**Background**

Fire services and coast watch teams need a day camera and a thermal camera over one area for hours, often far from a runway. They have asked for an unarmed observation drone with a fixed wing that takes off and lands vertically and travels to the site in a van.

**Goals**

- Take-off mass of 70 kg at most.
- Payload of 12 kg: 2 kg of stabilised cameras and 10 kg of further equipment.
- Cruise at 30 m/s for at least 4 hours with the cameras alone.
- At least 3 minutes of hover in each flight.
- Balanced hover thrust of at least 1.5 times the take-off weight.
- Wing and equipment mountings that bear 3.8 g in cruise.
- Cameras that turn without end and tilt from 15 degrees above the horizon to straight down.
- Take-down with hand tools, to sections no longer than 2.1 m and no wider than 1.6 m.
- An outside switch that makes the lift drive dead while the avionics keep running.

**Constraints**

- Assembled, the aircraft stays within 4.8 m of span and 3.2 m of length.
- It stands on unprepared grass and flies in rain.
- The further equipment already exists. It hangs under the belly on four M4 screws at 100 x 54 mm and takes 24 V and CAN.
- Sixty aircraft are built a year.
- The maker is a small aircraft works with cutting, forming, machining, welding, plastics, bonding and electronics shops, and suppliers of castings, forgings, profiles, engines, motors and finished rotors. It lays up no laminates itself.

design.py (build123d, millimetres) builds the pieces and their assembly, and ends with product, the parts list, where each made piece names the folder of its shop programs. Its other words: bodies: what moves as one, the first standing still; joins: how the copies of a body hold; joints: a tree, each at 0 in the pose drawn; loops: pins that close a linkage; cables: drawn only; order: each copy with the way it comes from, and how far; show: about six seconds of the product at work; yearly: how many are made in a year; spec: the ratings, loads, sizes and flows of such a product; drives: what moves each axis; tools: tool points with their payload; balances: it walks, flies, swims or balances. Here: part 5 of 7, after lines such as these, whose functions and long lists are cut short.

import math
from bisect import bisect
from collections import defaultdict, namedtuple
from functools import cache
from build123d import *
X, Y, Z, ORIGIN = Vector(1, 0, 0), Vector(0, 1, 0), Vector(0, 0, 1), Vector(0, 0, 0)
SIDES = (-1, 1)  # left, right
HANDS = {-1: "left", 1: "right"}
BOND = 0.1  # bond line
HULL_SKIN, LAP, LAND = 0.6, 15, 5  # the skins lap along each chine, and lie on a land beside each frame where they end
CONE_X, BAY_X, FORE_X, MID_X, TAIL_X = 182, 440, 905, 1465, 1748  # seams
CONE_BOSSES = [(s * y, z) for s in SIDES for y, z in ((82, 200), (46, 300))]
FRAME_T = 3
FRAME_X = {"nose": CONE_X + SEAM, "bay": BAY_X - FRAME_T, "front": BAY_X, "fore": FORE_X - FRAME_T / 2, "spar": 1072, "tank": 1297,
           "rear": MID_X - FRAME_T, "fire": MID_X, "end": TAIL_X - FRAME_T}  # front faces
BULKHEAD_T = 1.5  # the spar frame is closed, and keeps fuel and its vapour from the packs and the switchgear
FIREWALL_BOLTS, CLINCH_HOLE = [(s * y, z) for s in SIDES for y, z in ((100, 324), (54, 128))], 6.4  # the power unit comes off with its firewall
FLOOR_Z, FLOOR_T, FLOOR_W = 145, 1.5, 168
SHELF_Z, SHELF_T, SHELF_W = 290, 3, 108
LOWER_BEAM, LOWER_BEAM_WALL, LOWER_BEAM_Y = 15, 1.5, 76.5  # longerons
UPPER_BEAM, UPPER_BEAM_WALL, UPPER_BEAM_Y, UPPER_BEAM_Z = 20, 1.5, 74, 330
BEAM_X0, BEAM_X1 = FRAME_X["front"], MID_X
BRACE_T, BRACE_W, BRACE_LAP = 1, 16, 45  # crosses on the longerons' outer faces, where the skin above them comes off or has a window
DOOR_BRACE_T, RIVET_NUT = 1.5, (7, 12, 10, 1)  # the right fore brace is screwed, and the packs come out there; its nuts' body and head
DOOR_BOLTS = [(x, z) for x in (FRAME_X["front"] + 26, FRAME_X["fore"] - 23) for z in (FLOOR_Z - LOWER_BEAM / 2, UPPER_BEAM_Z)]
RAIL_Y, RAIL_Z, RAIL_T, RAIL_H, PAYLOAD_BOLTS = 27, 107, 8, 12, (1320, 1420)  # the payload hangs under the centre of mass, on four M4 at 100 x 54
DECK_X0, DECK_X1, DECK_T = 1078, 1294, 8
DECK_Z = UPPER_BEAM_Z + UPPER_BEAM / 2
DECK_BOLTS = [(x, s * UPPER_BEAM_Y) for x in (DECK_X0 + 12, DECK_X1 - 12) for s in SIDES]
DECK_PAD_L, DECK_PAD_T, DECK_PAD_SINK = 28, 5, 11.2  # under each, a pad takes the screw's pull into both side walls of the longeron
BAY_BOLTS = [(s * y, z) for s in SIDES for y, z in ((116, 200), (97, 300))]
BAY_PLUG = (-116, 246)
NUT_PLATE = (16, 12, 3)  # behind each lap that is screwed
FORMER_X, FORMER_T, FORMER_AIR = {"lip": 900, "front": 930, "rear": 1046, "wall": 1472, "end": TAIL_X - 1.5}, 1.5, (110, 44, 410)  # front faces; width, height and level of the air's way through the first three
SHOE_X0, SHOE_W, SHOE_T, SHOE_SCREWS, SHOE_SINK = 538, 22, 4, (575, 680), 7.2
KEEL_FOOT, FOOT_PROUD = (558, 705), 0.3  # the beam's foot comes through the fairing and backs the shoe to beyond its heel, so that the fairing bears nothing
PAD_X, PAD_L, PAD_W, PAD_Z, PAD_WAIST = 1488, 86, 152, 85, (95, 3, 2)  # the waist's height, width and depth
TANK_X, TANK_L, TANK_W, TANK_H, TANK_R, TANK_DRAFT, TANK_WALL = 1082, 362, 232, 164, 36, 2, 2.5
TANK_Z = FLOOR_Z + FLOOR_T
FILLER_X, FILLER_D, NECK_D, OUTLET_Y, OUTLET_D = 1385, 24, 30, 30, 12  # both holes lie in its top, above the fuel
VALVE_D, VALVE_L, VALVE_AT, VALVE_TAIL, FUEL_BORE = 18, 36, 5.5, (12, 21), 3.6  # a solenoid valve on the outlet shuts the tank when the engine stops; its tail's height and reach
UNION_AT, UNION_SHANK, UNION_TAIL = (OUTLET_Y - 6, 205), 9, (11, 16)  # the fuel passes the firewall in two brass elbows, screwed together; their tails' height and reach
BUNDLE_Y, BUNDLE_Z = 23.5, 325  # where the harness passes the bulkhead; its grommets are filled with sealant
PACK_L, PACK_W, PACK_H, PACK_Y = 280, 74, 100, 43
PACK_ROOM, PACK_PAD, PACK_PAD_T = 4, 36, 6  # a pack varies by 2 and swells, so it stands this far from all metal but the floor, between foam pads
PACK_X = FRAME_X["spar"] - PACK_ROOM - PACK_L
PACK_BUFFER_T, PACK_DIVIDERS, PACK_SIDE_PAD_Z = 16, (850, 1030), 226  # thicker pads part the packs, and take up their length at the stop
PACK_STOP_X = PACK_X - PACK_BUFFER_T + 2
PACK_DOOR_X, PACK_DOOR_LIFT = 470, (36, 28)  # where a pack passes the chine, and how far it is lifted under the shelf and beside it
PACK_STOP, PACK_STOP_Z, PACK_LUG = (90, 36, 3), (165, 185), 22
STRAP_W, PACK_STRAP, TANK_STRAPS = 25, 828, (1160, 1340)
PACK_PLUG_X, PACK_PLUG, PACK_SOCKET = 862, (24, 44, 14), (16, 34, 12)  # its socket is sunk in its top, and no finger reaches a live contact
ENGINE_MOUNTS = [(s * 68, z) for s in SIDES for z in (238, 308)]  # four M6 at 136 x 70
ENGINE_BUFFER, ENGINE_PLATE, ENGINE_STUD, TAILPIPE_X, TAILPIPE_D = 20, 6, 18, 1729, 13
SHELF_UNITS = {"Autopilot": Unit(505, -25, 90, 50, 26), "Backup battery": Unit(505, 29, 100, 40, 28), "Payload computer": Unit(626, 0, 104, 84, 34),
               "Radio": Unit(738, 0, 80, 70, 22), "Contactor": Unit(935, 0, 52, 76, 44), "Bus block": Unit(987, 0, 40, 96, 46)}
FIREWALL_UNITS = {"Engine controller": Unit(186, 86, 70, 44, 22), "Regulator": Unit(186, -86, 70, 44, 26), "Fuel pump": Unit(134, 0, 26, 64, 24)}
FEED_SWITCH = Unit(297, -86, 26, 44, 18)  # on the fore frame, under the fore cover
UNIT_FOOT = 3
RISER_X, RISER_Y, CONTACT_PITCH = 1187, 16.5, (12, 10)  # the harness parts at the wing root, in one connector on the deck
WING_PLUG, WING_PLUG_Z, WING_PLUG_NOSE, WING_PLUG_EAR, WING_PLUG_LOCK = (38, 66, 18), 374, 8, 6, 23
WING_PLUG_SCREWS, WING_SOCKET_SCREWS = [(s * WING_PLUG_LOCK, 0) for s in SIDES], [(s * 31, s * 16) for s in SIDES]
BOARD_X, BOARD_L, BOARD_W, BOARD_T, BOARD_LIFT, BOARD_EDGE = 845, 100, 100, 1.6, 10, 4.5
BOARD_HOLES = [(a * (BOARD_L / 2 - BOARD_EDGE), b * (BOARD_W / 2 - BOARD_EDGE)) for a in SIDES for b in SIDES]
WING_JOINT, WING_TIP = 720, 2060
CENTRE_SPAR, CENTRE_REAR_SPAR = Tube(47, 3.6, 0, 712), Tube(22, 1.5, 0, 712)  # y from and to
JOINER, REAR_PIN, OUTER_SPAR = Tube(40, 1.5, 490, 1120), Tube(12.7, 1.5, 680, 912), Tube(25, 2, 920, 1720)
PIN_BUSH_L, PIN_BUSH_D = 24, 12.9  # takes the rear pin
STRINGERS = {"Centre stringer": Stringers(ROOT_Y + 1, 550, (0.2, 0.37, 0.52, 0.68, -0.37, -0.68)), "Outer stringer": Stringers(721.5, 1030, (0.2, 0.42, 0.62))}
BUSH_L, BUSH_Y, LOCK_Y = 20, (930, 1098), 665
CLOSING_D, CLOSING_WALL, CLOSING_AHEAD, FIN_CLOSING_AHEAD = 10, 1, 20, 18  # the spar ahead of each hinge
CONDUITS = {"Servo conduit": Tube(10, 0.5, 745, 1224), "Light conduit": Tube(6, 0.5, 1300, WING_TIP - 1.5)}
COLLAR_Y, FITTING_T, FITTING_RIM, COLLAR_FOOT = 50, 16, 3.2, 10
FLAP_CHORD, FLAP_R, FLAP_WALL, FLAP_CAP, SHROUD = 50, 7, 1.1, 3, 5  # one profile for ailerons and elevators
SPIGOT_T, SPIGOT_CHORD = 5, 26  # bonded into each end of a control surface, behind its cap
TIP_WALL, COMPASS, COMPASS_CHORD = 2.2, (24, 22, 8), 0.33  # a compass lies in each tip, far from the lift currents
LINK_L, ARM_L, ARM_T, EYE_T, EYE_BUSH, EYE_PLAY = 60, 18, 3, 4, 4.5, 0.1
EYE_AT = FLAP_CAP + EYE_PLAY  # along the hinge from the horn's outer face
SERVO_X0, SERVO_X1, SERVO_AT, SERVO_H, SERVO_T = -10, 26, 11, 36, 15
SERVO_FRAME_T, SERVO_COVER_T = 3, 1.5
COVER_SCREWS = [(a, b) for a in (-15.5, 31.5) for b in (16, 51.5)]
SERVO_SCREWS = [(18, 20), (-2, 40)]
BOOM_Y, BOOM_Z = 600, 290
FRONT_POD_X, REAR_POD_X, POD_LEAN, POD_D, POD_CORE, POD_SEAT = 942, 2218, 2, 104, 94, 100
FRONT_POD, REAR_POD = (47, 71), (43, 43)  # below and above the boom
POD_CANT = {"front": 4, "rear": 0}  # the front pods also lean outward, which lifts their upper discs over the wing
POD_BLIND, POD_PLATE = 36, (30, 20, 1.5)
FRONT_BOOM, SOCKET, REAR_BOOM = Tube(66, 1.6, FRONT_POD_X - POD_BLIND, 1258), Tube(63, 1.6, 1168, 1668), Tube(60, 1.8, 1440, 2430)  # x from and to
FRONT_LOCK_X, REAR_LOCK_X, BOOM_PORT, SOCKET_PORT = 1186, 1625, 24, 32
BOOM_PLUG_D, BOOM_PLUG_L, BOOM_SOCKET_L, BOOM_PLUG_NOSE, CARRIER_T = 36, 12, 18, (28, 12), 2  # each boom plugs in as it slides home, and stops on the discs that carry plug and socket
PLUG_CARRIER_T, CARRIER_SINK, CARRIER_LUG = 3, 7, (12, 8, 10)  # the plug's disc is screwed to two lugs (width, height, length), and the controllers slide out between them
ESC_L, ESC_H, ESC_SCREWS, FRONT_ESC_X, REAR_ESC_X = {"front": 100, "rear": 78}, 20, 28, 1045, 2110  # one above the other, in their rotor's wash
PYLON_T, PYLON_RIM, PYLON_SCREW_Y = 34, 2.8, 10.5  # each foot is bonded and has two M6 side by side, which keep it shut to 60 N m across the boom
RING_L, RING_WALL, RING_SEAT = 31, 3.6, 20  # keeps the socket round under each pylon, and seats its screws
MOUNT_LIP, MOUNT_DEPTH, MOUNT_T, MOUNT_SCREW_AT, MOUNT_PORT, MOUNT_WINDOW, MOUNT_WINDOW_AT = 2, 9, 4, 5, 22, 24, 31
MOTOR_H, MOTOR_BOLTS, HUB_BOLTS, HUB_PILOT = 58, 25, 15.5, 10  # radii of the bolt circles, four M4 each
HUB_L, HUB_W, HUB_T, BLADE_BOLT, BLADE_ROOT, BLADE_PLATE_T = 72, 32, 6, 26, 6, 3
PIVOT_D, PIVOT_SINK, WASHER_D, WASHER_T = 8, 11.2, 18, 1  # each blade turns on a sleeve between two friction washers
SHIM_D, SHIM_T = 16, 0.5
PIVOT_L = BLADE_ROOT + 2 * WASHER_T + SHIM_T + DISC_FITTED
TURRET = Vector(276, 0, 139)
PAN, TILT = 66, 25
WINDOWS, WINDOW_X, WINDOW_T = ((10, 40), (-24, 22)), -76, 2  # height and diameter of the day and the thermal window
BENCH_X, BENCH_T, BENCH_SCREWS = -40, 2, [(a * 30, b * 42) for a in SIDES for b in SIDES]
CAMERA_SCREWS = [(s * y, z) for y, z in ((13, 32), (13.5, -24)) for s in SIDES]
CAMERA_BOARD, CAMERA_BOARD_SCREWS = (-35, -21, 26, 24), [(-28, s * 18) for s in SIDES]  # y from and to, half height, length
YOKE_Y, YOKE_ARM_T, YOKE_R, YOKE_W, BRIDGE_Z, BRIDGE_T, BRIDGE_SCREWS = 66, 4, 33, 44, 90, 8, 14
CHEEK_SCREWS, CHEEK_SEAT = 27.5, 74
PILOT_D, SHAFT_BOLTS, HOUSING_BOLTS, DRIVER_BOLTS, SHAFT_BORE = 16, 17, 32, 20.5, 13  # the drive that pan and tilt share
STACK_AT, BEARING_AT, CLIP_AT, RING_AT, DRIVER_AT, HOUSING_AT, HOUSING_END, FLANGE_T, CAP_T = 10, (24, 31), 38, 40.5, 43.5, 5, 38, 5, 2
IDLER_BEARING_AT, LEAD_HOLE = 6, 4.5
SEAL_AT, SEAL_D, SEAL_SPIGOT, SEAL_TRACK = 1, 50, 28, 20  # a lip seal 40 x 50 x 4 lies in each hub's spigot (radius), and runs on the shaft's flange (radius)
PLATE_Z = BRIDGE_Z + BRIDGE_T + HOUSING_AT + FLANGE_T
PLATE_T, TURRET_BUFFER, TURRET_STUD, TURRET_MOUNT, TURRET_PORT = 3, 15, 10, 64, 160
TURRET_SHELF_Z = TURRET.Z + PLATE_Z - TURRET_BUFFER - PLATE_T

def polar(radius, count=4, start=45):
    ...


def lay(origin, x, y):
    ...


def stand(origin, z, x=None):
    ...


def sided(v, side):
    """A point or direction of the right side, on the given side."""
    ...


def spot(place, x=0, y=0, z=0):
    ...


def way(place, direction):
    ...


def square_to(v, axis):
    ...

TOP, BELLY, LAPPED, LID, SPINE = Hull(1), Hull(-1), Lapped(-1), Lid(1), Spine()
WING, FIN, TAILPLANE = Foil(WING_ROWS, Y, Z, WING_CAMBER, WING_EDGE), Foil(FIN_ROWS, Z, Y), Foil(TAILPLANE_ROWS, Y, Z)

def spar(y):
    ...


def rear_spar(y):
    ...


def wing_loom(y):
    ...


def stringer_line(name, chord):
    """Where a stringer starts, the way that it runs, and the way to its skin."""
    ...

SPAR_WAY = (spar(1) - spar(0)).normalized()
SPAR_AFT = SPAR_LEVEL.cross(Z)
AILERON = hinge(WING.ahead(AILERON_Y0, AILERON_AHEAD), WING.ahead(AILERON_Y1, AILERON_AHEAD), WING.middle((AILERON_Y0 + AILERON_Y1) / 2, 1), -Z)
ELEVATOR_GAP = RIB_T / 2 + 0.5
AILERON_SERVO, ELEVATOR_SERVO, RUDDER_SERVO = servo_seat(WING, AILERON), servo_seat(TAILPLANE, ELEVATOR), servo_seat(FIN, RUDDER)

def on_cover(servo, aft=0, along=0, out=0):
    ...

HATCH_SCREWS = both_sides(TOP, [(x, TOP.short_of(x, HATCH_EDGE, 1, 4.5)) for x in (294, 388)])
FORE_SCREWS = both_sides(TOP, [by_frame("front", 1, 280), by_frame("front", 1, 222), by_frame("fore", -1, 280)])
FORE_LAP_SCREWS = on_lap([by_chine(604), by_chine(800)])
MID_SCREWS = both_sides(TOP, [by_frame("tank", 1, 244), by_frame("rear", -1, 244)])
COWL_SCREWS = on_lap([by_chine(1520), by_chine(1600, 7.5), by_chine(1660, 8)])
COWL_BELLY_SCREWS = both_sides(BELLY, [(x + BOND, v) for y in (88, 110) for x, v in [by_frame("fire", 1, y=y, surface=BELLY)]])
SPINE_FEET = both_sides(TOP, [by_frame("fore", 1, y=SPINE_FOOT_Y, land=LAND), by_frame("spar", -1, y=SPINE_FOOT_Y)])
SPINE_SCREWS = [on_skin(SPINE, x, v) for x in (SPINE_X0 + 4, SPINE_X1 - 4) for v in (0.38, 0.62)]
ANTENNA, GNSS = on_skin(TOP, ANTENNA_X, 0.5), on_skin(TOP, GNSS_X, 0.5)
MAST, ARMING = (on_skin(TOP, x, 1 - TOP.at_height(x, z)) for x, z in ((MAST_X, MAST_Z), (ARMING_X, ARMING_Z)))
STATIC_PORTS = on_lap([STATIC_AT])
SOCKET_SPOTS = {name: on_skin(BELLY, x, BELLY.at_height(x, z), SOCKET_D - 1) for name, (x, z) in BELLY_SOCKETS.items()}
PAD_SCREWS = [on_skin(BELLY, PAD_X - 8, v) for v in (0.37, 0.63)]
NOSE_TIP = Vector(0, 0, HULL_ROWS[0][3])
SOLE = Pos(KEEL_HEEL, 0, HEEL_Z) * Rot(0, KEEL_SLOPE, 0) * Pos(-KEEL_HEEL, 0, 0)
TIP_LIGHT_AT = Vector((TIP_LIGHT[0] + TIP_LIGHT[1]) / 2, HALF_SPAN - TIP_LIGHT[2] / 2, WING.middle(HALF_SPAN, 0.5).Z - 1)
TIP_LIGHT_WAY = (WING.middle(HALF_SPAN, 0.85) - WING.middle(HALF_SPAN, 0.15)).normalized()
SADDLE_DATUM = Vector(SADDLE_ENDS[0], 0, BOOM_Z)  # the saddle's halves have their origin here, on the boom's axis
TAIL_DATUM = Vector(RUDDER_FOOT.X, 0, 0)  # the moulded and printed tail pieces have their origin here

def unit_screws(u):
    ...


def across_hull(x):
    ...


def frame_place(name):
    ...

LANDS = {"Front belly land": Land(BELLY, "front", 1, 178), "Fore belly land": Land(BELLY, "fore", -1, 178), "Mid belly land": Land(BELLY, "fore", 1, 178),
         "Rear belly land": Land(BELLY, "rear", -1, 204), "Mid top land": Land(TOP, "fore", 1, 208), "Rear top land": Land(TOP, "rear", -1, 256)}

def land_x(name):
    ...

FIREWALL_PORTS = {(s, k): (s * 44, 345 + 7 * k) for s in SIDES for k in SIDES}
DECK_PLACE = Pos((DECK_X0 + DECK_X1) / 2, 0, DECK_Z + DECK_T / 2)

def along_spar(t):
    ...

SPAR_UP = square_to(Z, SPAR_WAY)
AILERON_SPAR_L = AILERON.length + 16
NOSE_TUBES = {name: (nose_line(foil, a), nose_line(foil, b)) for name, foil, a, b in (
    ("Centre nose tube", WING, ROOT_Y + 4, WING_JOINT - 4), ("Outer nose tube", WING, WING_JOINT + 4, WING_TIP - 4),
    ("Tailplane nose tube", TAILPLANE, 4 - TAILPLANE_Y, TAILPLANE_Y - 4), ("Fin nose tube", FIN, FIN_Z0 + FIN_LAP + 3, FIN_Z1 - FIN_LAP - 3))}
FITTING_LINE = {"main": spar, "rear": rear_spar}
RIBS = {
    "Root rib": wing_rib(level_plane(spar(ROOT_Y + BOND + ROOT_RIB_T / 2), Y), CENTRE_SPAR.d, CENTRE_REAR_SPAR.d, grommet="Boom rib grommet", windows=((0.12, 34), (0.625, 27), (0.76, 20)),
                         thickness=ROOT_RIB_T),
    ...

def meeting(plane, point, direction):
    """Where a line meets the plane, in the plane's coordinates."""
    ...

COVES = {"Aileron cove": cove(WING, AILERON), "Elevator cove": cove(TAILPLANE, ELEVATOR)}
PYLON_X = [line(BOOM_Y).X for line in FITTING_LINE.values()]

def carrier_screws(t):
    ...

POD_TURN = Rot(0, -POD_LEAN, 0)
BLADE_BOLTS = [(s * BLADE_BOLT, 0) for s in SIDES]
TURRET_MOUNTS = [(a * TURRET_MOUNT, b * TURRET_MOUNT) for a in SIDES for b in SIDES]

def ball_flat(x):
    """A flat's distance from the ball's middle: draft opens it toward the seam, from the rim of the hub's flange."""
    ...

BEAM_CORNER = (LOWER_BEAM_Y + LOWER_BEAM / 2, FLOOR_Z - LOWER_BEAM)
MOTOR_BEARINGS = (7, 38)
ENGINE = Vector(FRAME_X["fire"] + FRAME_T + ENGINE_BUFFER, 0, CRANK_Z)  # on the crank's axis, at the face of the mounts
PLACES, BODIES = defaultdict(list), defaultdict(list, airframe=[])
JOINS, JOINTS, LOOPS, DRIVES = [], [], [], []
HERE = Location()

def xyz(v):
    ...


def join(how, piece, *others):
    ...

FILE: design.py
class Bench:
    """The steps by which one group is built. A move is the way by which a piece would leave its place."""

    def __init__(self, name, body="airframe"):
        self.name, self.body, self.steps = name, body, []

    def copy(self, name, place=HERE, body=None):
        PLACES[name].append(place)
        label = f"{name}-{len(PLACES[name])}"
        BODIES[body or self.body].append(label)
        return label

    def step(self, copies, *moves, **more):
        if len(moves) == 1:
            more |= {"from": xyz(moves[0].normalized()), "travel": round(moves[0].length)}
        elif moves:
            more["path"] = [xyz(m) for m in moves]
        self.steps.append({"put": copies, **more})

    def put(self, name, place=HERE, *moves, body=None, glue=(), **more):
        label = self.copy(name, place, body)
        join("glue", label, *glue)
        self.step([label], *moves, **more)
        return label

    def take(self, group, *moves):
        self.steps.append({"group": group.name, "steps": group.steps})
        self.step(["@" + group.name], *moves)

    def screws(self, name, seats, body=None, travel=40):
        """Each seat: the point under the head, and the way that the head faces."""
        rows = defaultdict(list)
        for at, outward in seats:
            rows[tuple(xyz(Vector(outward).normalized()))].append(self.copy(name, stand(at, outward), body))
        for outward, copies in rows.items():
            self.step(copies, Vector(outward) * travel)


def seats(place, points, z, side=1):
    return [(spot(place, x, y, z), way(place, Z * side)) for x, y in points]


def joint(name, on, moves, at, axis, limits=None, drive=None):
    JOINTS.append({"name": name, "type": "hinge", "on": on, "moves": moves, "at": xyz(at), "axis": xyz(axis), **({"range": list(limits)} if limits else {})})
    if drive:
        by, (rated, peak, speed) = drive
        DRIVES.append({"joint": name, "by": by, "rated": rated, "peak": peak, "speed": speed, "brake": False})


GIMBAL_DRIVE, SERVO_DRIVE, ENGINE_DRIVE = (0.25, 0.7, 120), (2, 3, 300), (7, 10, 42000)  # N m rated and peak, degrees a second
LIFT_DRIVES = {"front": (8, 12, 43200), "rear": (5, 8, 43200)}
FINS = {s: Pos(0, s * BOOM_Y, 0) for s in SIDES}
TAILS = {s: FINS[s] * Pos(TAIL_DATUM) for s in SIDES}


def laid(side, origin, x, y):
    return lay(*(sided(v, side) for v in (origin, x, y)))


def stood(side, origin, z, x):
    return stand(*(sided(v, side) for v in (origin, z, x)))


def handed(side, name):
    return f"{HANDS[side].capitalize()} {name}"


def put_rib(bench, name, side, move, glue, shift=ORIGIN, grommet=True):
    plane, port = RIBS[name].plane, RIBS[name].port
    copy = bench.put(name, laid(side, plane.origin + shift, plane.x_dir, plane.y_dir), sided(move, side), glue=glue)
    if port and grommet:
        outward = plane.z_dir * math.copysign(12, plane.z_dir.dot(move))
        put_grommet(bench, port[2], stood(side, plane.from_local_coords(meeting(plane, *port[:2])) + shift, outward, plane.x_dir), copy)
    return copy


def put_hinge_rib(bench, name, side, move, glue, inward, shift=ORIGIN):
    """With the bush in which the hinge pin turns; the bush stands proud toward the surface, and takes its end thrust."""
    kit = Bench(f"{name.lower()} {len(PLACES[name]) + 1}")
    copy = put_rib(kit, name, side, move, (), shift, grommet=False)
    kit.steps[0] = {"put": [copy]}
    join("press", kit.put("Hinge bush", stood(side, RIBS[name].plane.origin + shift + inward * (ELEVATOR_GAP - EYE_PLAY), -inward, square_to(X, inward)), sided(inward, side) * 10), copy)
    bench.take(kit, sided(move, side))
    join("glue", copy, *glue)
    return copy


def put_stringers(bench, name, side, ribs):
    """Returns those under the wing, and those on top."""
    copies = {-1: [], 1: []}
    for chord in STRINGERS[name].chords:
        start, along, outward = stringer_line(name, chord)
        copies[math.copysign(1, chord)].append(bench.put(name, stood(side, start, along, outward), sided(outward, side) * 15, glue=ribs))
    return copies.values()


def put_cove(bench, name, side, ribs):
    c = COVES[name]
    return bench.put(name, stood(side, c.at, c.along, c.aft), sided(c.aft, side) * 30, glue=ribs)


def put_grommet(bench, name, place, panel):
    copy = bench.put(name, place, way(place, Z) * 12)
    join("snap", copy, panel)
    return copy


def put_nose_tube(bench, name, side, move, skin, shift=ORIGIN):
    a, b = (sided(p + shift, side) for p in NOSE_TUBES[name])
    return bench.put(name, stand(a, b - a), move, glue=[skin])


def put_nut_block(bench, name, centre, t, outward, move, glue):
    bench.put(name, lay(centre + outward * (t.d / 2 - t.wall - BOND / 2), move.cross(outward), outward), move, glue=[glue])


def put_anchors(bench, spots, wall, holders, moves=None):
    for p, holder in zip(spots, holders):
        bench.put("Anchor", lay(p.at - p.normal * (wall + BOND / 4), p.across, p.normal), *(moves(p) if moves else [p.normal * 30]), glue=[holder])


def put_nut_plates(bench, spots, belly):
    for p in spots:
        bench.put("Nut plate", stand(p.at - p.normal * (p.sag + (BOND + NUT_PLATE[2]) / 2), p.normal, p.across), -p.normal * 10, glue=[belly])


def put_land(bench, name, frame):
    return bench.put(name, across_hull(land_x(name)), Z * (LANDS[name].surface.side * 60), glue=[frame])


def skin_screws(bench, spots):
    bench.screws("Button screw M3x6", [(p.at + p.normal * (BOND / 3), p.normal) for p in spots])


# ---------------------------------------------------------------- Turret
YOKE = Pos(TURRET) * Rot(0, 0, PAN)
BALL = YOKE * Rot(0, -TILT, 0)


def bearing(bench, place, z, move, fixed, turning, housing):
    rings = [bench.copy(name, place * Pos(0, 0, z), body) for name, body in (("Bearing outer ring", fixed), ("Bearing inner ring", turning))]
    bench.step(rings, move)
    join("press", rings[0], housing)
    return rings[1]


def gimbal_drive(name, shaft_place, housing_place, shaft_body, housing_body):
    """Housing, two bearings, frameless motor, hollow shaft, encoder and driver."""
    bench, spindle, up = Bench(f"{name} drive", housing_body), Bench(f"{name} shaft", shaft_body), way(shaft_place, Z)
    housing = bench.put("Gimbal housing", housing_place)
    inner = [bearing(bench, housing_place, z, up * 25, housing_body, shaft_body, housing) for z in BEARING_AT]
    stator = bench.put("Gimbal stator", housing_place * Pos(0, 0, STACK_AT), -up * 30, glue=[housing])
    join("press", bench.put("Lip seal", housing_place * Pos(0, 0, SEAL_AT), -up * 15), housing)
    shaft = spindle.put("Gimbal shaft", shaft_place)
    rotor = spindle.put("Gimbal rotor", shaft_place * Pos(0, 0, STACK_AT), up * 40, glue=[shaft])
    bench.take(spindle, -up * 50)
    join("press", shaft, *inner)
    bench.put("Circlip", shaft_place * Pos(0, 0, CLIP_AT + 0.05), up * 12, body=shaft_body)
    join("snap", f"Circlip-{len(PLACES['Circlip'])}", shaft)
    bench.put("Bearing cap", housing_place * Pos(0, 0, HOUSING_END + CAP_T / 2), up * 12)
    bench.put("Lead sleeve", housing_place * Pos(0, DRIVER_BOLTS, 0), up * 25, glue=[housing])
    bench.put("Encoder ring", shaft_place * Pos(0, 0, RING_AT), up * 12, body=shaft_body, glue=[shaft])
    driver = bench.put("Gimbal driver", housing_place * Pos(0, 0, HOUSING_END + CAP_T), up * 20)
    bench.screws("Cap screw M2.5x12", seats(housing_place, polar(DRIVER_BOLTS, 2, 0), DRIVER_AT + BOARD_T), travel=15)
    return bench, shaft, driver, [stator, rotor]


def build_turret():
    bench, cameras, idler = Bench("turret", "ball"), Bench("cameras", "ball"), Bench("idler", "ball")
    back, across, up = way(BALL, X), way(YOKE, Y), Z
    front = bench.put("Ball front", BALL)
    for name, (z, _) in zip(("Day window", "Thermal window"), WINDOWS):
        bench.put(name, BALL * stand((WINDOW_X + BOND / 2, 0, z), X), -back * 20, glue=[front])
    optics = BALL * lay((BENCH_X, 0, 0), Y, Z)
    cameras.put("Camera bench", optics * Pos(0, 0, BENCH_T / 2))
    for name in ("Day camera", "Thermal camera", "Camera board"):
        cameras.put(name, BALL, back * 50)
    cameras.screws("Button screw M3x6", seats(optics, CAMERA_SCREWS + CAMERA_BOARD_SCREWS, 0, -1))
    bench.take(cameras, back * 90)
    bench.screws("Tapping screw 2.9x9.5", seats(optics, BENCH_SCREWS, BENCH_T), travel=70)

    hubs = {s: stand((0, s * YOKE_Y, 0), -Y * s, X) for s in SIDES}
    tilt, shaft, _, motor = gimbal_drive("tilt", YOKE * hubs[1], BALL * hubs[1], "yoke", "ball")
    tilt.put("Dryer", YOKE * hubs[1], across * 40, body="yoke", glue=[shaft])
    hub = idler.put("Idler hub", BALL * hubs[-1])
    inner = bearing(idler, BALL * hubs[-1], IDLER_BEARING_AT, -across * 25, "ball", "yoke", hub)
    join("press", idler.put("Lip seal", BALL * hubs[-1] * Pos(0, 0, SEAL_AT), -across * 15), hub)
    stub = idler.put("Idler stub", YOKE * hubs[-1], -across * 25, body="yoke")
    join("press", stub, inner)
    idler.put("Lead bush", YOKE * hubs[-1], -across * 25, body="yoke", glue=[stub])
    for group in (tilt, idler):
        bench.take(group, back * 70)
    bench.put("Ball rear", BALL, back * 95, glue=[front])
    for s in SIDES:
        bench.screws("Button screw M3x8", seats(BALL * hubs[s], polar(HOUSING_BOLTS), YOKE_Y - ball_flat(polar(HOUSING_BOLTS)[0][0]), -1))
        bench.put("Yoke arm", YOKE * lay((0, s * (YOKE_Y + YOKE_ARM_T / 2), 0), X, Z), across * (30 * s), body="yoke")
        bench.screws("Button screw M3x8", seats(YOKE * hubs[s], polar(SHAFT_BOLTS), -YOKE_ARM_T, -1), "yoke")
    joint("tilt", "yoke", "ball", TURRET, across, (TILT - 110, TILT + 20), (motor, GIMBAL_DRIVE))

    neck = Pos(0, 0, BRIDGE_Z + BRIDGE_T)
    fixed = Pos(TURRET) * neck
    pan, shaft, driver, motor = gimbal_drive("pan", YOKE * neck, fixed, "yoke", "airframe")
    slip = [pan.copy("Slip ring case", fixed), pan.copy("Slip ring rotor", fixed, "yoke")]
    pan.step(slip, up * 40)
    join("glue", slip[0], driver)
    join("glue", slip[1], shaft)
    pan.put("Yoke bridge", YOKE * Pos(0, 0, BRIDGE_Z + BRIDGE_T / 2), -up * 30, body="yoke")
    pan.screws("Button screw M3x12", seats(YOKE, polar(SHAFT_BOLTS), BRIDGE_Z, -1), "yoke")
    bench.take(pan, up * 40)
    for s in SIDES:
        side = YOKE * lay(ORIGIN, -X * s, Z)
        bench.screws("Button screw M3x10", seats(side, [(k * BRIDGE_SCREWS, BRIDGE_Z + BRIDGE_T / 2) for k in SIDES], YOKE_Y + YOKE_ARM_T), "yoke")
        bench.put("Cheek", side, across * (30 * s), body="yoke")
        bench.screws("Cap screw M3x8", seats(side, polar(CHEEK_SCREWS), CHEEK_SEAT), "yoke")
    JOINTS.reverse()
    joint("pan", "airframe", "yoke", TURRET, Z, None, (motor, GIMBAL_DRIVE))
    JOINTS.reverse()
    return bench

# ---------------------------------------------------------------- Fuselage
def build_nose_bay():
    bench, nose = Bench("nose bay"), Bench("nose")
    rear = bench.put("Bay frame", frame_place("bay"))
    shelf = bench.put("Turret shelf", Pos(TURRET.X, 0, TURRET_SHELF_Z + PLATE_T / 2), -X * 30, glue=[rear])
    front = bench.put("Nose frame", frame_place("nose"), -X * 30, glue=[shelf])
    bench.put("Plug", stand((BAY_X, *BAY_PLUG), -X), X * 30, glue=[rear])
    level = Pos(TURRET.X, 0, TURRET_SHELF_Z)
    bench.step([bench.copy("Turret buffer", level * Pos(x, y, PLATE_T)) for x, y in TURRET_MOUNTS], Z * 140)
    bench.screws("Lock nut M4", seats(level, TURRET_MOUNTS, 0, -1), travel=120)
    top = Pos(TURRET + Z * PLATE_Z)
    bench.put("Isolator plate", top * Pos(0, 0, PLATE_T / 2), Z * 140)
    bench.screws("Lock nut M4", seats(top, TURRET_MOUNTS, PLATE_T), travel=130)
    nose.put("Pitot tube", stand(NOSE_TIP, X), -X * 70, glue=[nose.put("Nose cone")])
    bench.take(nose, -X * 40)
    bench.screws("Tapping screw 2.9x9.5", seats(frame_place("nose"), CONE_BOSSES, FRAME_T / 2), travel=20)
    bellies = [bench.put(handed(s, "bay belly"), HERE, -Z * 110, glue=[front, rear]) for s in SIDES]
    bench.put("Turret collar", HERE, -Z * 50, glue=bellies)
    sides = [bench.put(handed(s, "bay side"), HERE, Y * (80 * s), glue=[front, rear, belly]) for s, belly in zip(SIDES, bellies)]
    for p, skin in zip(STATIC_PORTS, sides):
        bench.put("Static port", stand(p.at + p.normal * (BOND / 2), p.normal), p.normal * 20, glue=[skin])
    put_anchors(bench, HATCH_SCREWS, HULL_SKIN, sides * 2, lambda p: [-p.normal * 8, Y * (-p.at.Y / 2), Z * 90])
    bench.take(build_turret(), -Z * 220)
    bench.screws("Button screw M3x8", seats(top, polar(HOUSING_BOLTS), PLATE_T), travel=130)
    return bench


def build_shelf():
    bench, level = Bench("avionics"), Pos(0, 0, SHELF_Z)
    shelf = bench.put("Avionics shelf", level * Pos(0, 0, SHELF_T / 2))
    for name, u in SHELF_UNITS.items():
        bench.put(name, level * Pos(u.x, u.y, SHELF_T), Z * 60)
    posts = [(BOARD_X + a, b) for a, b in BOARD_HOLES]
    bench.step([bench.copy("Standoff", level * Pos(x, y, SHELF_T)) for x, y in posts], Z * 60)
    bench.screws("Button screw M3x6", seats(level, [(u.x + a, u.y + b) for u in SHELF_UNITS.values() for a, b in unit_screws(u)], SHELF_T + UNIT_FOOT), travel=70)
    bench.screws("Button screw M3x8", seats(level, posts, 0, -1))
    bench.put("Power board", level * Pos(BOARD_X, 0, SHELF_T + BOARD_LIFT), Z * 60)
    bench.screws("Button screw M3x6", seats(level, posts, SHELF_T + BOARD_LIFT + BOARD_T), travel=60)
    return bench, shelf


CRANK = stand(ENGINE, X, Y)


def build_power_unit():
    bench, wall = Bench("power unit"), frame_place("fire")
    firewall = bench.put("Firewall", wall)
    for y, z in FIREWALL_PORTS.values():
        put_grommet(bench, "Firewall grommet", wall * Pos(y, z), firewall)
    bench.put("Fuel union", stand((FRAME_X["fire"], *UNION_AT), -X, Z), -X * 30)
    bench.put("Fuel elbow", stand((FRAME_X["fire"] + FRAME_T, *UNION_AT), X, -Z), X * 30)
    for name, u in FIREWALL_UNITS.items():
        place = stand((FRAME_X["fire"] + FRAME_T, u.y, u.x), X, Z)
        bench.put(name, place, X * 40)
        bench.screws("Button screw M3x6", seats(place, unit_screws(u), UNIT_FOOT))
    bench.step([bench.copy("Engine buffer", wall * Pos(y, z, FRAME_T / 2)) for y, z in ENGINE_MOUNTS], X * 60)
    bench.screws("Lock nut M6", seats(wall, ENGINE_MOUNTS, -FRAME_T / 2, -1))
    bench.put("Rear tank pad", stand((MID_X, -12, TANK_Z + TANK_H / 2), -X, Y), -X * 20, glue=[firewall])
    engine = [bench.copy("Engine", Pos(ENGINE)), bench.copy("Crankshaft", CRANK, "pusher"), bench.copy("Silencer", Pos(ENGINE)), bench.copy("Engine shroud", Pos(ENGINE))]
    bench.step(engine, X * 60)
    for y, z in ENGINE_MOUNTS:
        bench.put("Lock nut M6", stand((ENGINE.X + ENGINE_PLATE, y, z), X), X * (ENGINE_STUD - ENGINE_PLATE + 1), Y * (2 * y))
    joint("pusher", "airframe", "pusher", ENGINE, X, None, (engine[:2], ENGINE_DRIVE))
    return bench, firewall


def build_frame(bench):
    """Bonded in a jig, which sets each frame at its station."""
    run = X * (BEAM_X1 - BEAM_X0 + 40)
    frames = {"front": bench.put("Front frame", frame_place("front"))}
    lower = [bench.put("Lower longeron", stand((BEAM_X0, s * LOWER_BEAM_Y, FLOOR_Z - LOWER_BEAM / 2), X, Y), X * 30, glue=[frames["front"]]) for s in SIDES]
    beam = bench.put("Keel beam", lay(ORIGIN, X, Z), X * 30, glue=[frames["front"]])
    floor = bench.put("Floor", Pos(0, 0, FLOOR_Z + FLOOR_T / 2), Z * 70, glue=[*lower, beam])
    upper = [bench.put("Upper longeron", stand((BEAM_X0, s * UPPER_BEAM_Y, UPPER_BEAM_Z), X, Y), X * 30, glue=[frames["front"]]) for s in SIDES]
    beams = lower + upper
    frames["fore"] = bench.put("Fore frame", frame_place("fore"), run, glue=[*beams, beam])
    avionics, shelf = build_shelf()
    bench.take(avionics, Z * 3, run)
    frames["spar"] = bench.put("Spar frame", frame_place("spar"), run, glue=beams)
    join("glue", shelf, *frames.values())
    for s in SIDES:
        put_grommet(bench, "Bulkhead grommet", frame_place("spar") * Pos(s * BUNDLE_Y, BUNDLE_Z), frames["spar"])
    bench.put("Front tank pad", stand((FRAME_X["spar"] + BULKHEAD_T, 0, TANK_Z + TANK_H / 2), X, Y), X * 20, glue=[frames["spar"]])
    feed = stand((FRAME_X["fore"], FEED_SWITCH.y, FEED_SWITCH.x), -X, Z)
    bench.put("Feed switch", feed, -X * 20)
    bench.screws("Button screw M3x6", seats(feed, unit_screws(FEED_SWITCH), UNIT_FOOT))
    braces = [bench.put(name, lay(Y * (s * (BEAM_CORNER[0] + BOND + BRACE_T / 2)), X, Z), Y * (80 * s), glue=[lower[s > 0], upper[s > 0]])
              for name, s in (("Fore brace", -1), ("Mid brace", -1), ("Mid brace", 1))]
    for s, cross in zip(SIDES, braces[1:]):
        bench.put("Pack pad", stand((FRAME_X["spar"], s * PACK_Y, TANK_Z + PACK_H / 2), -X, Y), -X * 20, glue=[frames["spar"]])
        bench.put("Pack pad", stand(((FRAME_X["fore"] + FRAME_T + FRAME_X["spar"]) / 2, s * (BEAM_CORNER[0] + BOND), PACK_SIDE_PAD_Z), -Y * s, X), -Y * (20 * s), glue=[cross])
        bench.put("Pack edge pad", Pos(FORE_X, s * (PACK_Y + PACK_W / 2 - 12), TANK_Z + PACK_H + PACK_ROOM), -Z * 20, glue=[frames["fore"]])
    for x in PACK_DIVIDERS:
        bench.put("Pack buffer", stand((x, -PACK_BUFFER_T / 2, TANK_Z + PACK_PAD / 2), Y, X), Z * 20, glue=[floor])
    for (x, z), longeron in zip(DOOR_BOLTS, (lower[1], upper[1]) * 2):
        join("crimp", bench.put("Rivet nut", stand((x, BEAM_CORNER[0], z), Y), Y * 20), longeron)
    bench.put("Tank floor", Pos(0, 0, FLOOR_Z + FLOOR_T / 2), Z * 30, glue=lower)
    bench.put("Wing deck", DECK_PLACE, Z * 60, glue=upper)
    socket = stand((RISER_X, 0, WING_PLUG_Z), -Z, X)
    bench.put("Wing socket", socket, Z * 30)
    bench.screws("Button screw M3x10", seats(socket, WING_SOCKET_SCREWS, WING_PLUG_Z - DECK_Z - DECK_T - UNIT_FOOT, -1))
    bench.screws("Spacer", seats(HERE, DECK_BOLTS, DECK_Z - UPPER_BEAM_WALL, -1))
    for x, y in DECK_BOLTS:
        bench.put("Deck pad", stand((x, y, DECK_Z - UPPER_BEAM - DECK_PAD_T / 2), -Z, X), -Z * 20, glue=[upper[y > 0]])
    bench.screws("Countersunk screw M5x35", seats(HERE, DECK_BOLTS, DECK_Z - UPPER_BEAM - DECK_PAD_T, -1))
    frames["tank"] = bench.put("Tank frame", frame_place("tank"), run, glue=beams)
    rails = [bench.put("Payload rail", lay(Y * (s * RAIL_Y), X, Z), X * 30, glue=[frames["tank"]]) for s in SIDES]
    ring = Bench("rear frame")
    frames["rear"] = ring.put("Rear frame", frame_place("rear"))
    for y, z in FIREWALL_BOLTS:
        join("press", ring.put("Clinch nut", stand((FRAME_X["rear"], y, z), -X), -X * 10), frames["rear"])
    bench.take(ring, X * 30)
    join("glue", frames["rear"], *beams, *rails)
    return frames, {name: put_land(bench, name, frames[piece.frame]) for name, piece in LANDS.items()}


def build_fuselage(bench):
    frames, lands = build_frame(bench)
    front, fore, spar_frame, tank_frame, rear = frames.values()
    fuel = Bench("tank")
    tank = fuel.put("Fuel tank", Pos(TANK_X + TANK_L / 2, 0, TANK_Z + TANK_H / 2))
    outlet, neck = (Pos(FILLER_X, y, TANK_Z + TANK_H) for y in (OUTLET_Y, 0))
    seals = [put_grommet(fuel, name, place * Pos(0, 0, -TANK_WALL / 2), tank) for name, place in (("Outlet seal", outlet), ("Filler seal", neck))]
    join("snap", fuel.put("Fuel outlet", outlet, Z * 30), seals[0])
    fuel.put("Fuel valve", outlet * Pos(0, 0, VALVE_AT), Z * 30)
    bench.take(fuel, X * (MID_X - TANK_X + 20))
    for x in TANK_STRAPS:
        join("tie", bench.put("Tank strap", lay(X * x, Y, Z), in_place="tied"), tank)

    bench.put("Socket", stand((BAY_X, *BAY_PLUG), X), -X * 30, glue=[front])
    bench.take(build_nose_bay(), -X * 40)
    for y, z in BAY_BOLTS:
        bench.put("Cap screw M5x16", stand((BAY_X + FRAME_T, y, z), X), X * 25, Y * y)
        bench.put("Lock nut M5", stand((FRAME_X["bay"], y, z), -X), -X * 35, Y * (math.copysign(25, y) - y), Z * 220)

    belly = bench.put("Fore belly", HERE, -Z * 130, glue=[front, fore, lands["Front belly land"], lands["Fore belly land"]])
    underside = Bench("mid underside")
    mid_belly = underside.put("Mid belly")
    for name, p in SOCKET_SPOTS.items():
        underside.put(name, stand(p.at, p.normal, p.across), p.normal * 30)
        underside.put("Thin nut M12", stand(p.at - p.normal * (HULL_SKIN + p.sag), -p.normal, p.across), -p.normal * 25)
    bench.take(underside, -Z * 140)
    join("glue", mid_belly, fore, spar_frame, tank_frame, rear, lands["Mid belly land"], lands["Rear belly land"])
    join("glue", *[bench.put(handed(s, "keel"), SOLE, -Z * 130, glue=[belly]) for s in SIDES])
    bench.put("Shoe", SOLE * Pos(0, 0, -FOOT_PROUD - SHOE_T / 2) * Rot(180, 0, 0), -Z * 30)
    bench.screws("Countersunk screw M3x12", seats(SOLE, [(x, 0) for x in SHOE_SCREWS], 0.25 - FOOT_PROUD - SHOE_T, -1))
    put_anchors(bench, FORE_SCREWS, HULL_SKIN, [front] * 4 + [fore] * 2)
    put_nut_plates(bench, FORE_LAP_SCREWS, belly)
    put_anchors(bench, MID_SCREWS, HULL_SKIN, [tank_frame] * 2 + [rear] * 2)
    put_anchors(bench, SPINE_FEET, HULL_SKIN, [lands["Mid top land"]] * 2 + [spar_frame] * 2)
    top = bench.put("Mid top", HERE, Z * 200, glue=[fore, spar_frame, tank_frame, rear, mid_belly, lands["Mid top land"], lands["Rear top land"]])
    skin_screws(bench, MID_SCREWS)
    put_grommet(bench, "Neck grommet", Pos(TOP.point(FILLER_X, 0.5) - Z * 0.6), top)  # spilt fuel runs off outside
    join("snap", bench.put("Filler", neck, Z * 100), seals[1])

    power, firewall = build_power_unit()
    bench.take(power, X * 40)
    bench.screws("Button screw M5x10", seats(frame_place("fire"), FIREWALL_BOLTS, FRAME_T / 2), travel=15)
    cowling = Bench("lower cowl")
    cowl = cowling.put("Cowl belly")
    cowling.put("Rangefinder", Pos(PAD_X + 6, 0, PAD_Z), -Z * 30, glue=[cowling.put("Belly pad", HERE, -Z * 50, glue=[cowl])])
    cowling.screws("Tapping screw 2.9x9.5", [(p.at - p.normal * (HULL_SKIN + 0.1), -p.normal) for p in PAD_SCREWS], travel=20)
    cowling.put("End plate", frame_place("end"), Z * 130, glue=[cowl])
    put_nut_plates(cowling, COWL_SCREWS, cowl)
    put_anchors(bench, COWL_BELLY_SCREWS, HULL_SKIN, [firewall] * 4, lambda p: [X * 30])
    bench.take(cowling, -Z * 200)
    skin_screws(bench, COWL_BELLY_SCREWS)


def put_packs(bench):
    """Each pack goes in over the right chine, down beside the shelf, and aft against the bulkhead's pad; then it is plugged in."""
    beside_shelf, (under, beside) = SHELF_W / 2 + PACK_ROOM + PACK_W / 2, PACK_DOOR_LIFT
    packs = [bench.put("Lift battery", Pos(PACK_X + PACK_L / 2, s * PACK_Y, TANK_Z), X * (PACK_DOOR_X - PACK_X), Z * under, Y * (beside_shelf - s * PACK_Y), Z * beside, Y * 120) for s in SIDES]
    kit, stop = Bench("pack stop"), across_hull(PACK_STOP_X - PACK_STOP[2] / 2)
    bar = kit.put("Pack stop", stop)
    for s in SIDES:
        kit.put("Pack buffer", stand((PACK_STOP_X, s * (PACK_STOP[0] - PACK_PAD) / 2, sum(PACK_STOP_Z) / 2), X, Y), X * 20, glue=[bar])
    way_in = (-X * 150, Z * 70, Y * 200)
    bench.take(kit, *way_in)
    bench.step([bench.copy("Button screw M3x10", stand(*seat)) for seat in seats(stop, [(0, z) for z in PACK_STOP_Z], -PACK_STOP[2] / 2, -1)], *way_in)
    face = BEAM_CORNER[0] + RIVET_NUT[3] + DOOR_BRACE_T
    bench.put("Door brace", lay(Y * (face - DOOR_BRACE_T / 2), X, Z), Y * 3, Z * 220)
    bench.screws("Button screw M5x12", [((x, face, z), Y) for x, z in DOOR_BOLTS], travel=14)
    join("tie", bench.put("Battery strap", lay(X * PACK_STRAP, Y, Z), in_place="tied"), *packs)
    for s, pack in zip(SIDES, packs):
        join("snap", bench.put("Pack plug", Pos(PACK_PLUG_X, s * PACK_Y, TANK_Z + PACK_H), Z * (PACK_SOCKET[2] + 2), Y * (140 * s)), pack)


def close_fuselage(bench):
    """The fore cover is the packs' hatch. It goes on last, and nothing lies over it."""
    cover, cowling = Bench("fore cover"), Bench("upper cowl")
    bench.put("Hatch", HERE, Z * 90)
    skin_screws(bench, HATCH_SCREWS)

    def put_formers(group, names, base):
        return [group.put(name, across_hull(FORMER_X[key] + FORMER_T / 2), Z * 30, glue=[base]) for key, name in names.items()]

    hood = Bench("spine nose")
    nose = hood.put("Spine nose", HERE, Z * 150, glue=put_formers(hood, {"front": "Front former", "rear": "Rear former"}, hood.put("Spine floor")))
    bench.take(hood, Z * 160)
    bench.screws("Button screw M3x6", [(p.at + p.normal * (HULL_SKIN + BOND + BOND / 3), p.normal) for p in SPINE_FEET], travel=130)
    tail = cowling.put("Spine tail", HERE, Z * 110, glue=put_formers(cowling, {"wall": "Spine wall", "end": "Spine end"}, cowling.put("Cowl top")))
    bench.take(cowling, Vector(320, 0, 250))
    skin_screws(bench, COWL_SCREWS)
    put_anchors(bench, SPINE_SCREWS, HULL_SKIN, [nose, nose, tail, tail], lambda p: [-p.normal * 4, X * (40 if p.at.X < FILLER_X else -25), Z * 90])
    bench.put("Spine cover", HERE, Z * 150)
    skin_screws(bench, SPINE_SCREWS)
    put_packs(bench)
    skin = cover.put("Fore cover")
    for name, p in (("Antenna", ANTENNA), ("Satellite antenna", GNSS), ("Mast antenna", MAST), ("Arming switch", ARMING)):
        cover.put(name, stand(p.at, p.normal, p.across), p.normal * 30)
        cover.put("Thin nut M8", stand(p.at - p.normal * (HULL_SKIN + p.sag), -p.normal, p.across), -p.normal * 25)
    for s in SIDES:
        cover.put(handed(s, "intake screen"), HERE, Z * 40, glue=[skin])
    cover.put("Intake lip", HERE, Z * 120, glue=[skin, *put_formers(cover, {"lip": "Lip former"}, skin)])
    bench.take(cover, Z * 200)
    skin_screws(bench, FORE_SCREWS + FORE_LAP_SCREWS)


# ---------------------------------------------------------------- Control surfaces
def on_side(h, side, shift=ORIGIN):
    """A hinge or a servo's seat of the right side, on the given side."""
    return type(h)(sided(h.at + shift, side), *(sided(v, side) if isinstance(v, Vector) else v for v in h[1:]))


def on_hinge(h, along):
    return lay(h.at + h.along * along, h.aft, h.out)


def build_flap(name, piece, h):
    bench = Bench(name, name)
    flap_body = bench.put(piece, on_hinge(h, h.length / 2))
    for cap, at, outward in (("Horn cap", 0, -h.along), ("End cap", h.length, h.along)):
        end = h.at + h.along * at
        spigot_copy = bench.put("Flap spigot", lay(end - outward * (FLAP_CAP + (BOND + SPIGOT_T) / 2), h.aft, h.out), outward * 20, glue=[flap_body])
        cap = bench.put(cap, lay(end - outward * (FLAP_CAP / 2), h.aft, h.out), outward * 20, glue=[flap_body, spigot_copy])
        bench.put("Hinge pin", stand(end, -outward, h.out), outward * 30, glue=[cap, spigot_copy])
    return bench


def servo_place(servo, out=0):
    return lay(servo.at + servo.out * out, servo.aft, servo.along)


def put_servo_frame(bench, servo, skin):
    return bench.put("Servo frame", servo_place(servo, (SERVO_T - SERVO_FRAME_T) / 2), -servo.out * 40, glue=[skin])


def put_linkage(bench, name, h, servo, limit):
    """The servo on its cover, its arm, and a push rod to the horn: a parallelogram."""
    kit, arm, link = Bench(f"{name} servo"), f"{name} arm", f"{name} rod"
    parts = [kit.copy("Servo", servo_place(servo)), kit.copy("Servo arm", lay(servo.at, h.out, h.along), arm)]
    kit.step(parts)
    kit.put("Servo cover", servo_place(servo, (SERVO_T + SERVO_COVER_T) / 2), h.out * 30)
    kit.screws("Button screw M3x6", [(on_cover(servo, a, b, SERVO_COVER_T), servo.out) for a, b in SERVO_SCREWS])
    bench.take(kit, servo.out * 40)
    bench.screws("Button screw M3x6", [(on_cover(servo, a, b, SERVO_COVER_T), servo.out) for a, b in COVER_SCREWS])
    crank, horn = servo.at + h.out * ARM_L, h.at + h.out * ARM_L
    eyes = [stand(at + h.along * (EYE_AT + EYE_T / 2), h.along, horn - crank) for at in (crank, horn)]
    bench.step([bench.copy("Push rod", eyes[0], link), *(bench.copy("Rod end bush", eye, body) for eye, body in zip(eyes, (arm, name)))], h.out * 30)
    bench.screws("Button screw M3x8", [(crank + h.along * (EYE_AT - EYE_PLAY), -h.along)], arm, 12)
    bench.screws("Button screw M3x8", [(horn + h.along * (EYE_AT + EYE_T + EYE_PLAY), h.along)], name, 12)
    axis = h.aft.cross(h.out)  # positive: the trailing edge moves to the side of the linkage
    joint(name, "airframe", arm, servo.at, axis, (-limit, limit), (parts, SERVO_DRIVE))
    joint(f"{name} hinge", "airframe", name, h.at, axis)
    joint(f"{name} link", arm, link, crank, axis)
    LOOPS.append({"between": [link, name], "at": xyz(horn + h.along * (EYE_AT + EYE_T / 2)), "axis": xyz(axis)})


# ---------------------------------------------------------------- Wing
PLUG_Y = 712
BOOM_JOINTS = {"front": (SOCKET.start, -X), "rear": (REAR_BOOM.start, X)}  # where each boom stops, and the way that it comes off


def put_boom_socket(bench, at, inward, tube_copy):
    """The fixed half of a boom's connector in its disc; both halves, and both discs, meet at that point."""
    kit = Bench(f"boom plug socket {len(PLACES['Boom plug socket']) + 1}")
    carrier_copy = kit.put("Socket carrier", stand(at + inward * (CARRIER_T / 2), inward))
    kit.put("Boom plug socket", stand(at, inward), inward * 30, glue=[carrier_copy])
    bench.take(kit, -inward * 300)
    join("glue", carrier_copy, tube_copy)


def build_centre_wing():
    bench, run = Bench("centre wing"), SPAR_WAY * 800
    spars = {"main": bench.put("Centre spar", Pos(spar(0))), "rear": bench.put("Centre rear spar", Pos(rear_spar(0)), X * 60)}
    for s in SIDES:
        def put_fittings(names, y):
            return [bench.put(name, laid(s, line(y), SPAR_AFT, Z), sided(run, s), glue=[spars[key]]) for name, (key, line) in zip(names, FITTING_LINE.items())]
        put_fittings(("Main collar", "Rear collar"), COLLAR_Y)
        ribs = [put_rib(bench, name, s, run, spars.values()) for name in ("Root rib", "Centre rib", "Boom rib")]
        pylons = put_fittings((handed(s, "main pylon"), handed(s, "rear pylon")), BOOM_Y)
        ribs.append(put_rib(bench, "Joint rib", s, run, spars.values()))
        bench.put("Socket", stood(s, wing_loom(PLUG_Y), -SPAR_WAY, SPAR_AFT), sided(SPAR_WAY, s) * 40, glue=ribs[-1:])
        tip = rear_spar(0) + SPAR_WAY * along_spar(CENTRE_REAR_SPAR)
        bench.put("Pin bush", stood(s, tip - SPAR_WAY * PIN_BUSH_L, SPAR_WAY, SPAR_AFT), sided(SPAR_WAY, s) * 40, glue=[spars["rear"]])
        below, above = put_stringers(bench, "Centre stringer", s, ribs)
        lower = Bench(f"{HANDS[s]} centre underside")
        skin = lower.put(handed(s, "centre lower skin"))
        edge = put_nose_tube(lower, "Centre nose tube", s, Z * 30, skin)
        bench.take(lower, -Z * 120)
        join("glue", skin, *ribs, *below)
        bench.put(handed(s, "centre upper skin"), HERE, Z * 90, glue=[*ribs, *above, edge, skin])
        hanger = Bench(f"{HANDS[s]} boom socket")
        socket = hanger.put("Boom socket", along_boom(SOCKET, s))
        for x, way_in, foot in zip(PYLON_X, (-X, X), pylons):
            hanger.put("Boom cradle", lay((x, s * BOOM_Y, BOOM_Z), Y, Z), Z * 30, glue=[socket, foot])
            hanger.put("Boom ring", lay((x, s * BOOM_Y, BOOM_Z), Y, Z), way_in * 330, glue=[socket])
        put_nut_block(hanger, "Boom nut block", Vector(FRONT_LOCK_X, s * BOOM_Y, BOOM_Z), SOCKET, -Z, -X * 40, socket)
        for x, outward in BOOM_JOINTS.values():
            put_boom_socket(hanger, Vector(x, s * BOOM_Y, BOOM_Z), -outward, socket)
        bench.take(hanger, -Z * 60)
        bench.screws("Cap screw M6x25", seats(FINS[s], [(x, k * PYLON_SCREW_Y) for x in PYLON_X for k in SIDES], BOOM_Z + RING_SEAT, -1), travel=100)
        inner = bench.put(handed(s, "inner saddle"), FINS[s] * Pos(SADDLE_DATUM), Vector(0, -6 * s, -0.3), Vector(0, -54 * s, -6), -Z * 160, glue=[skin, socket])
        bench.put(handed(s, "outer saddle"), FINS[s] * Pos(SADDLE_DATUM), Vector(0, 6 * s, -0.3), Vector(0, 54 * s, -6), -Z * 160, glue=[skin, socket, inner])
    return bench

def build_outer_wing(s):
    name = f"{HANDS[s]} aileron"
    bench, inner, lower = Bench(f"{HANDS[s]} wing"), Bench(f"{HANDS[s]} outer spar"), Bench(f"{HANDS[s]} wing underside")
    h, servo, outward = on_side(AILERON, s), on_side(AILERON_SERVO, s), sided(SPAR_WAY, s)

    def on_spar(y, line=spar):
        return stood(s, line(y), SPAR_WAY, SPAR_UP)
    joiner = bench.put("Joiner", on_spar(JOINER.start))
    put_nut_block(bench, "Joiner nut block", sided(spar(LOCK_Y), s), JOINER, sided(-SPAR_UP, s), -outward * 330, joiner)
    ribs = [put_rib(bench, rib_name, s, SPAR_WAY * 460, [joiner]) for rib_name in ("Panel rib", "Bush rib", "Joiner rib")]
    bench.put("Rear pin", on_spar(REAR_PIN.start, rear_spar), -outward * 260, glue=ribs[:2])
    tube_copy = inner.put("Outer spar", on_spar(OUTER_SPAR.start))
    for y in BUSH_Y[::-1]:
        inner.put("Spar bush", on_spar(y), -outward * 230, glue=[tube_copy, joiner])
    bench.take(inner, outward * 230)
    outer = [put_hinge_rib(bench, "Inner hinge rib", s, SPAR_WAY * 640, [tube_copy], AILERON.along)]
    outer += [put_rib(bench, rib_name, s, SPAR_WAY * 640, [tube_copy]) for rib_name in ("Aileron rib", "Spar end rib")]
    bench.put("Servo conduit", on_spar(CONDUITS["Servo conduit"].start, wing_loom), -outward * 560, glue=[*ribs[1:], outer[0]])
    bench.put("Plug", stood(s, wing_loom(PLUG_Y), SPAR_WAY, SPAR_AFT), -outward * 40, glue=ribs[:1])
    closing = bench.put("Aileron spar", stand(h.at - h.aft * CLOSING_AHEAD + h.along * ((h.length - AILERON_SPAR_L) / 2), h.along), h.along * 700, glue=outer)
    web = put_cove(bench, "Aileron cove", s, outer[1:])
    bench.take(build_flap(name, "Aileron", h), h.along * 700)
    _, stringers = put_stringers(bench, "Outer stringer", s, ribs + outer)
    ribs += [*outer, put_hinge_rib(bench, "Outer hinge rib", s, AILERON.along * 30, [closing], -AILERON.along)]
    skin = lower.put(handed(s, "outer lower skin"))
    put_servo_frame(lower, servo, skin)
    tip_rib = put_rib(lower, "Tip rib", s, Z * 30, [skin])
    edge = put_nose_tube(lower, "Outer nose tube", s, Z * 30, skin)
    bench.take(lower, -Z * 70)
    join("glue", skin, *ribs, web)
    bench.put("Light conduit", on_spar(CONDUITS["Light conduit"].start, wing_loom), outward * 820, glue=ribs[-3:])
    bench.put(handed(s, "outer upper skin"), HERE, Z * 70, glue=[*ribs, *stringers, web, tip_rib, edge, skin])
    bench.put("Compass", stood(s, WING.middle(WING_TIP, COMPASS_CHORD), Y, X), Y * (30 * s), glue=[tip_rib])
    tip = bench.put(handed(s, "wing tip"), HERE, Y * (40 * s), glue=[tip_rib])
    bench.put(handed(s, "tip light"), laid(s, TIP_LIGHT_AT, TIP_LIGHT_WAY, Y), Y * (20 * s), glue=[tip])
    put_linkage(bench, name, h, servo, 20)
    return bench


# ---------------------------------------------------------------- Booms, pods and tail
PODS = {"front": (FRONT_POD_X, FRONT_POD, FRONT_BOOM, FRONT_ESC_X), "rear": (REAR_POD_X, REAR_POD, REAR_BOOM, REAR_ESC_X)}
LEVELS = {1: "upper", -1: "lower"}
MOTOR_NAMES = {"front": "Front lift motor", "rear": "Lift motor"}
PARKED_ALONG = ("left front upper", "left rear upper", "left rear lower", "right rear upper")
PARKED_ACROSS = 90


def along_boom(t, side):
    return stand((t.start, side * BOOM_Y, BOOM_Z), X, Z)


def pod_place(end, side):
    return Pos(PODS[end][0], side * BOOM_Y, BOOM_Z) * Rot(-side * POD_CANT[end], 0, 0) * POD_TURN


def mount_place(end, side, level):
    return pod_place(end, side) * Pos(0, 0, level * (PODS[end][1][level > 0] + MOUNT_LIP)) * Rot(0 if level > 0 else 180, 0, 0)


def rotor_name(end, side, level):
    return f"{HANDS[side]} {end} {LEVELS[level]}"


def rotor_place(end, side, level):
    return mount_place(end, side, level) * Rot(0, 0, 0 if rotor_name(end, side, level) in PARKED_ALONG else PARKED_ACROSS)


def turning(end, side, level):
    """1: anticlockwise from above. Neighbours, and the two rotors of a pod, turn against each other."""
    return side * level * (1 if end == "front" else -1)


def build_lift_motor(end, side, level):
    name, fixed, bell = rotor_name(end, side, level), mount_place(end, side, level), rotor_place(end, side, level)
    bench, unit = Bench(f"{name} motor"), MOTOR_NAMES[end]
    bench.put("Motor mount", fixed)
    motor = [bench.copy(f"{unit} stator", fixed), bench.copy(f"{unit} magnet can", bell, name), bench.copy(f"{unit} base", fixed), bench.copy(f"{unit} bell", bell, name)]
    for z in MOTOR_BEARINGS:
        motor += [bench.copy(f"{unit} outer ring", fixed * Pos(0, 0, z)), bench.copy(f"{unit} inner ring", bell * Pos(0, 0, z), name)]
    bench.step(motor, way(fixed, Z) * 30)
    bench.screws("Cap screw M4x10", seats(fixed, polar(MOTOR_BOLTS), -MOUNT_T, -1))
    joint(name, "airframe", name, fixed.position, way(pod_place(end, side), Z) * turning(end, side, level), None, (motor[:2], LIFT_DRIVES[end]))
    return bench


def put_rotor(bench, end, side, level):
    name, top = rotor_name(end, side, level), rotor_place(end, side, level) * Pos(0, 0, MOTOR_H)
    head, outward = Bench(f"{name} rotor", name), way(top, Z) * 30
    under, over = HUB_T + WASHER_T, HUB_T + WASHER_T + BLADE_ROOT
    head.put("Rotor hub", top * Pos(0, 0, HUB_T / 2))
    head.screws("Countersunk screw M5x30", seats(top, BLADE_BOLTS, 0, -1))
    head.screws("Pivot sleeve", seats(top, BLADE_BOLTS, HUB_T))
    head.screws("Friction washer", seats(top, BLADE_BOLTS, HUB_T))
    blade = f"{end.capitalize()} blade {'CCW' if turning(end, side, level) > 0 else 'CW'}"
    head.step([head.copy(blade, top * Pos(0, 0, under + BLADE_ROOT / 2) * Rot(0, 0, a) * Rot(0 if level > 0 else 180, 0, 0)) for a in (0, 180)], outward)
    head.screws("Friction washer", seats(top, BLADE_BOLTS, over))
    head.screws("Shim washer", seats(top, BLADE_BOLTS, over + WASHER_T))
    head.screws("Disc spring", seats(top, BLADE_BOLTS, over + WASHER_T + SHIM_T))
    head.put("Blade plate", top * Pos(0, 0, HUB_T + PIVOT_L + BLADE_PLATE_T / 2), outward)
    head.screws("Lock nut M5", seats(top, BLADE_BOLTS, HUB_T + PIVOT_L + BLADE_PLATE_T))
    bench.take(head, outward)
    bench.screws("Cap screw M4x12", seats(top, polar(HUB_BOLTS), HUB_T), name)


def build_boom(end, side):
    """What is bonded: tube, pod, nut blocks and lugs."""
    t, (joint_x, outward) = PODS[end][2], BOOM_JOINTS[end]
    bench, place = Bench(f"{HANDS[side]} {end} boom"), pod_place(end, side)
    boom_copy = bench.put(handed(side, "front boom") if end == "front" else "Rear boom", along_boom(t, side))
    bench.put(f"{end.capitalize()} pod", place, outward * 300, glue=[boom_copy])
    proud = POD_PLATE[2] if end == "front" else 0
    for k in SIDES if proud else ():
        bench.put("Pod plate", place * stand((0, k * POD_D / 2, 0), Y * k, X), way(place, Y) * (20 * k))
    bench.screws("Button screw M4x25", [(spot(place, 0, k * (POD_D / 2 + proud)), way(place, Y) * k) for k in SIDES])
    for k in SIDES:
        if end == "rear":
            put_nut_block(bench, "Boom nut block", Vector(REAR_LOCK_X, side * BOOM_Y, BOOM_Z), t, Z * k, -X * 220, boom_copy)
        put_nut_block(bench, "Carrier lug", Vector(joint_x, side * BOOM_Y, BOOM_Z) + outward * (PLUG_CARRIER_T + CARRIER_LUG[2] / 2), t, Z * k, -outward * 120, boom_copy)
    return bench, boom_copy


def equip_boom(bench, end, side):
    """What is screwed, and comes out again: controllers, plug and motors."""
    (_, heights, t, x), (joint_x, inward), place = PODS[end], BOOM_JOINTS[end], pod_place(end, side)
    for level in LEVELS:
        wall = stand((x, side * BOOM_Y, BOOM_Z + level * t.d / 2), -Z * level, X)
        bench.put(f"{end.capitalize()} motor controller", wall * Pos(0, 0, t.wall + BOND / 4), -Z * (level * (CARRIER_LUG[1] + 2)), -inward * 760)
        bench.screws("Button screw M3x6", seats(wall, [(k * ESC_SCREWS, 0) for k in SIDES], 0, -1))
    kit, face = Bench(f"{HANDS[side]} {end} plug"), stand((joint_x, side * BOOM_Y, BOOM_Z), -inward, Z)
    disc = kit.put(f"{end.capitalize()} plug carrier", face * Pos(0, 0, -PLUG_CARRIER_T / 2))
    kit.put("Boom plug", stand(face.position, inward), inward * 30, glue=[disc])
    bench.take(kit, -inward * 120)
    bench.screws("Countersunk screw M3x10", seats(face, carrier_screws(t), -0.15), travel=120)
    for level in LEVELS:
        bench.take(build_lift_motor(end, side, level), way(place, Z) * (30 * level))
        z = level * (heights[level > 0] - MOUNT_SCREW_AT)
        bench.screws("Button screw M3x8", [(spot(place, x, y, z), way(place, (x, y, 0))) for x, y in polar(POD_D / 2)], travel=15)
    return bench
